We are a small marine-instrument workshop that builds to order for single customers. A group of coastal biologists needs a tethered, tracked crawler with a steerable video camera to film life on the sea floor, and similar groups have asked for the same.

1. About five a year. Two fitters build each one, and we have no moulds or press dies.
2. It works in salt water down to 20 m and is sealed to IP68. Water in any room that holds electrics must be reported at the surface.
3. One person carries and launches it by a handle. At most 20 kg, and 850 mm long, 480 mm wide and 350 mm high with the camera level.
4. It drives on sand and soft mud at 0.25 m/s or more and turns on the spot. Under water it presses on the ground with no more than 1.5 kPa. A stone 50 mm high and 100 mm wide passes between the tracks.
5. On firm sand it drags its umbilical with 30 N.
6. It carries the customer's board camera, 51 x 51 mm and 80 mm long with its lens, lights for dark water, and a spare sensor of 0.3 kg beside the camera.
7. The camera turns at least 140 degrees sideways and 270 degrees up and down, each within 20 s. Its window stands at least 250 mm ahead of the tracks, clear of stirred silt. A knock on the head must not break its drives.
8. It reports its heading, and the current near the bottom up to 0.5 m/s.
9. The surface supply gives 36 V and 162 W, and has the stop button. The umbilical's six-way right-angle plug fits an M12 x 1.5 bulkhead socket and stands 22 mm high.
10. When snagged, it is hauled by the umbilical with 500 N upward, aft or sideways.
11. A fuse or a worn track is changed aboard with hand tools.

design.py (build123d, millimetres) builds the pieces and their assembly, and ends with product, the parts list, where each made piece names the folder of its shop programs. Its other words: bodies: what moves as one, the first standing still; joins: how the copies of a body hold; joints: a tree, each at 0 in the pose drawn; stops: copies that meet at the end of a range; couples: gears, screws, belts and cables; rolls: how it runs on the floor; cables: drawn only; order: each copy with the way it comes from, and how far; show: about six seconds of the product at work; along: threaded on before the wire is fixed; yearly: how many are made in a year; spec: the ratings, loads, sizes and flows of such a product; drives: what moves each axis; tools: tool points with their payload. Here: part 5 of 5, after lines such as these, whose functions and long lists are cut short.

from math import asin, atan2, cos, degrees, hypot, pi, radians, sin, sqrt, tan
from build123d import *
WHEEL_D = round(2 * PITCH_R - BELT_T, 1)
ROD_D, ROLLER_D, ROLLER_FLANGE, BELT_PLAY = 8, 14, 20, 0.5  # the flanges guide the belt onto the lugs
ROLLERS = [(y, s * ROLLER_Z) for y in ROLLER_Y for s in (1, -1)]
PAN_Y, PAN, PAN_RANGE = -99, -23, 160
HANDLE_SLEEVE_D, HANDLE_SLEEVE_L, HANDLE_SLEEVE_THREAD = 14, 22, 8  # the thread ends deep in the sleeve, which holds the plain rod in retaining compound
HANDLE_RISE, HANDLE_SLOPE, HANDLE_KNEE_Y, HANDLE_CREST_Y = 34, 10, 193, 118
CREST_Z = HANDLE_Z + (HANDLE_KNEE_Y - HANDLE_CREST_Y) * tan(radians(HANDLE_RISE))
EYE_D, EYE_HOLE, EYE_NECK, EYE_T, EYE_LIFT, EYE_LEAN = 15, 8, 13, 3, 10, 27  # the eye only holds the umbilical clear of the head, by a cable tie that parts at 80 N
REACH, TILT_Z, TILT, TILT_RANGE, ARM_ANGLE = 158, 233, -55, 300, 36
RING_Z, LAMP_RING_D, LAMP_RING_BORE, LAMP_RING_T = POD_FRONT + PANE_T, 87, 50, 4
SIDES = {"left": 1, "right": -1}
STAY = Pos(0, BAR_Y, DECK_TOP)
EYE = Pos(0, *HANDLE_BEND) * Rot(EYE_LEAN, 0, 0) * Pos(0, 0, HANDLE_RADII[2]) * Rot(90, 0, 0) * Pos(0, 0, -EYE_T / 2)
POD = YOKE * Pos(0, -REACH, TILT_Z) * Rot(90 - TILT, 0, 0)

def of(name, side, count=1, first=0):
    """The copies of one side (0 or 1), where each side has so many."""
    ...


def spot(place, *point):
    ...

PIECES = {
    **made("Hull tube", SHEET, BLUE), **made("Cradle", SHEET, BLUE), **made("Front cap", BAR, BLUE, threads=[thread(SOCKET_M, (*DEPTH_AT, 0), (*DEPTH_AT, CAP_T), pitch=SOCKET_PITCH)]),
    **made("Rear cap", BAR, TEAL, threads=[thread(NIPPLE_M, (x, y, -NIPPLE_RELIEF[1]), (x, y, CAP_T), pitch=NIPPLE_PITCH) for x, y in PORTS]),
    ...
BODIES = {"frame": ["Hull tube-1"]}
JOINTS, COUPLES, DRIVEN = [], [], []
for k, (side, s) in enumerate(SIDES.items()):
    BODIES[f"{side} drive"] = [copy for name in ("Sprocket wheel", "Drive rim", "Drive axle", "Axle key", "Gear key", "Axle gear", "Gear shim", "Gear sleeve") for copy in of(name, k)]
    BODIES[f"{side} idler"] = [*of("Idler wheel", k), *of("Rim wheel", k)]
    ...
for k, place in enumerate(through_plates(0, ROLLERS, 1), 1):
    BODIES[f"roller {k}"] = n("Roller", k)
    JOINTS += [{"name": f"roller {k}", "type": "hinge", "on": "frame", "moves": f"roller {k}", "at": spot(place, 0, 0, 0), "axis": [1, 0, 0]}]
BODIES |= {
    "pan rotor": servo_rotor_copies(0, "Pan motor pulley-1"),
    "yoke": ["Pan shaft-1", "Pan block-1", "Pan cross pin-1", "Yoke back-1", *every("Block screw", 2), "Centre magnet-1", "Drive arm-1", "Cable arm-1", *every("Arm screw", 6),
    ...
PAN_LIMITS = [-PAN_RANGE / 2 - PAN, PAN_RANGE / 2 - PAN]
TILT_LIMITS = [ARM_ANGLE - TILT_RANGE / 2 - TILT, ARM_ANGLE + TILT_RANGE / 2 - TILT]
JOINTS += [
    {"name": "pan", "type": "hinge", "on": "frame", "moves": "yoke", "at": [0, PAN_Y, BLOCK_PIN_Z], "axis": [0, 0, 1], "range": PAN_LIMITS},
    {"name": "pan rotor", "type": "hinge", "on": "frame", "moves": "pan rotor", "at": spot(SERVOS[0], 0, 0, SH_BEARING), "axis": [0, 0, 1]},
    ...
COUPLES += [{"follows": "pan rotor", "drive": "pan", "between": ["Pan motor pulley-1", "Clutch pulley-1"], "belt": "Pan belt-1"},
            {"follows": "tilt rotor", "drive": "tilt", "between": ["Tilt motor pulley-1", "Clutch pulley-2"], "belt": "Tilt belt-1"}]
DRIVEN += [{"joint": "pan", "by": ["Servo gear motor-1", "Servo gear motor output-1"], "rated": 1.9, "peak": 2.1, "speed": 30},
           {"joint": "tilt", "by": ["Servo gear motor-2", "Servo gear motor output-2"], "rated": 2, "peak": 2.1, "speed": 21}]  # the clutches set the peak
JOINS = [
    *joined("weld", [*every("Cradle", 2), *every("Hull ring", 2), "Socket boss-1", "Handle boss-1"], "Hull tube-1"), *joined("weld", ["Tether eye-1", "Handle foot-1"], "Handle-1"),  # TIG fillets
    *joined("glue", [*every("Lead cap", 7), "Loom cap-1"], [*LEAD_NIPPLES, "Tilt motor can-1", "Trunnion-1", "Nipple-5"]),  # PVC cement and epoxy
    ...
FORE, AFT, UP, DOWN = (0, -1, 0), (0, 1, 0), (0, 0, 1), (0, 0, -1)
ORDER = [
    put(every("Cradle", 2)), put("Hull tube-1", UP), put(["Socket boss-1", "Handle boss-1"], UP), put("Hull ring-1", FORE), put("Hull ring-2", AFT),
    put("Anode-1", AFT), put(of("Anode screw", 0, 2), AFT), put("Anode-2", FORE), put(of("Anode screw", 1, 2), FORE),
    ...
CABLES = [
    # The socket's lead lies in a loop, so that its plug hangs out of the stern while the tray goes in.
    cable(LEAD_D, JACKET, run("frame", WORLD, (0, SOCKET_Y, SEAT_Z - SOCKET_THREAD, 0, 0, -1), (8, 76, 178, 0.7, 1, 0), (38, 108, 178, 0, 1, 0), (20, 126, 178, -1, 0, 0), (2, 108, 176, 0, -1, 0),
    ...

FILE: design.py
product = {
    "name": "Benthic crawler",
    "yearly": 5,
    "pieces": PIECES,
    "bodies": BODIES,
    "joins": JOINS,
    "joints": JOINTS,
    "stops": [{"joint": "pan", "at": PAN_LIMITS[0], "between": ["Yoke back-1", "Stop screw-2"]}, {"joint": "pan", "at": PAN_LIMITS[1], "between": ["Yoke back-1", "Stop screw-1"]},
              *[{"joint": "tilt", "at": limit, "between": ["Cable saddle-1", "Stop screw-3"]} for limit in TILT_LIMITS]],
    "couples": COUPLES,
    "drives": DRIVEN,
    "tools": [{"on": "Pod window-1", "at": spot(POD, 0, 0, RING_Z), "payload_kg": 0.3}],  # a spare sensor, besides the camera
    "cables": CABLES,
    "rolls": {"along": [0, -1, 0], "wheels": [[f"{side} track", *of("Sprocket wheel", k)] for k, side in enumerate(SIDES)], "driven_by": "left track"},
    "order": ORDER,
    "show": [{"move": {"tilt": -TILT, "pan": -PAN}, "seconds": 1}, {"light": True, "seconds": 0.5},
             {"move": {"left track": 540, "right track": 540, "meter": 1080, **{f"roller {k + 1}": round(540 * WHEEL_D / ROLLER_D) for k in range(2 * len(ROLLERS))}}, "seconds": 1.5, "steady": True},
             {"move": {"pan": PAN_LIMITS[1] - 10, "tilt": 20}, "seconds": 1}, {"move": {"pan": PAN_LIMITS[0] + 10, "tilt": 180}, "seconds": 1.5}, {"move": {"pan": 0, "tilt": 0}, "seconds": 1}],
    "spec": {"grams": 18000, "volts": 36, "watts": 162, "ip": 68,
             "loads": [{"on": "Handle-1", "newtons": 180, "way": [0, 0, 1], "at": spot(EYE, 0, 0, 0)},
                       {"on": "Handle-1", "newtons": 180, "way": [0, 0, 1], "at": [0, HANDLE_CREST_Y - 20, round(CREST_Z + 3)]},
                       {"on": "Tether eye-1", "newtons": 80, "way": [1, 0, 0], "at": spot(EYE, 0, EYE_LIFT, 0)},
                       # A snagged crawler is hauled by its umbilical with three times its weight.
                       *[{"on": "Handle stay-1", "newtons": 500, "way": list(pull), "at": spot(STAY, 0, 0, HANDLE_SLEEVE_L)} for pull in (UP, AFT, (1, 0, 0))]]},
}
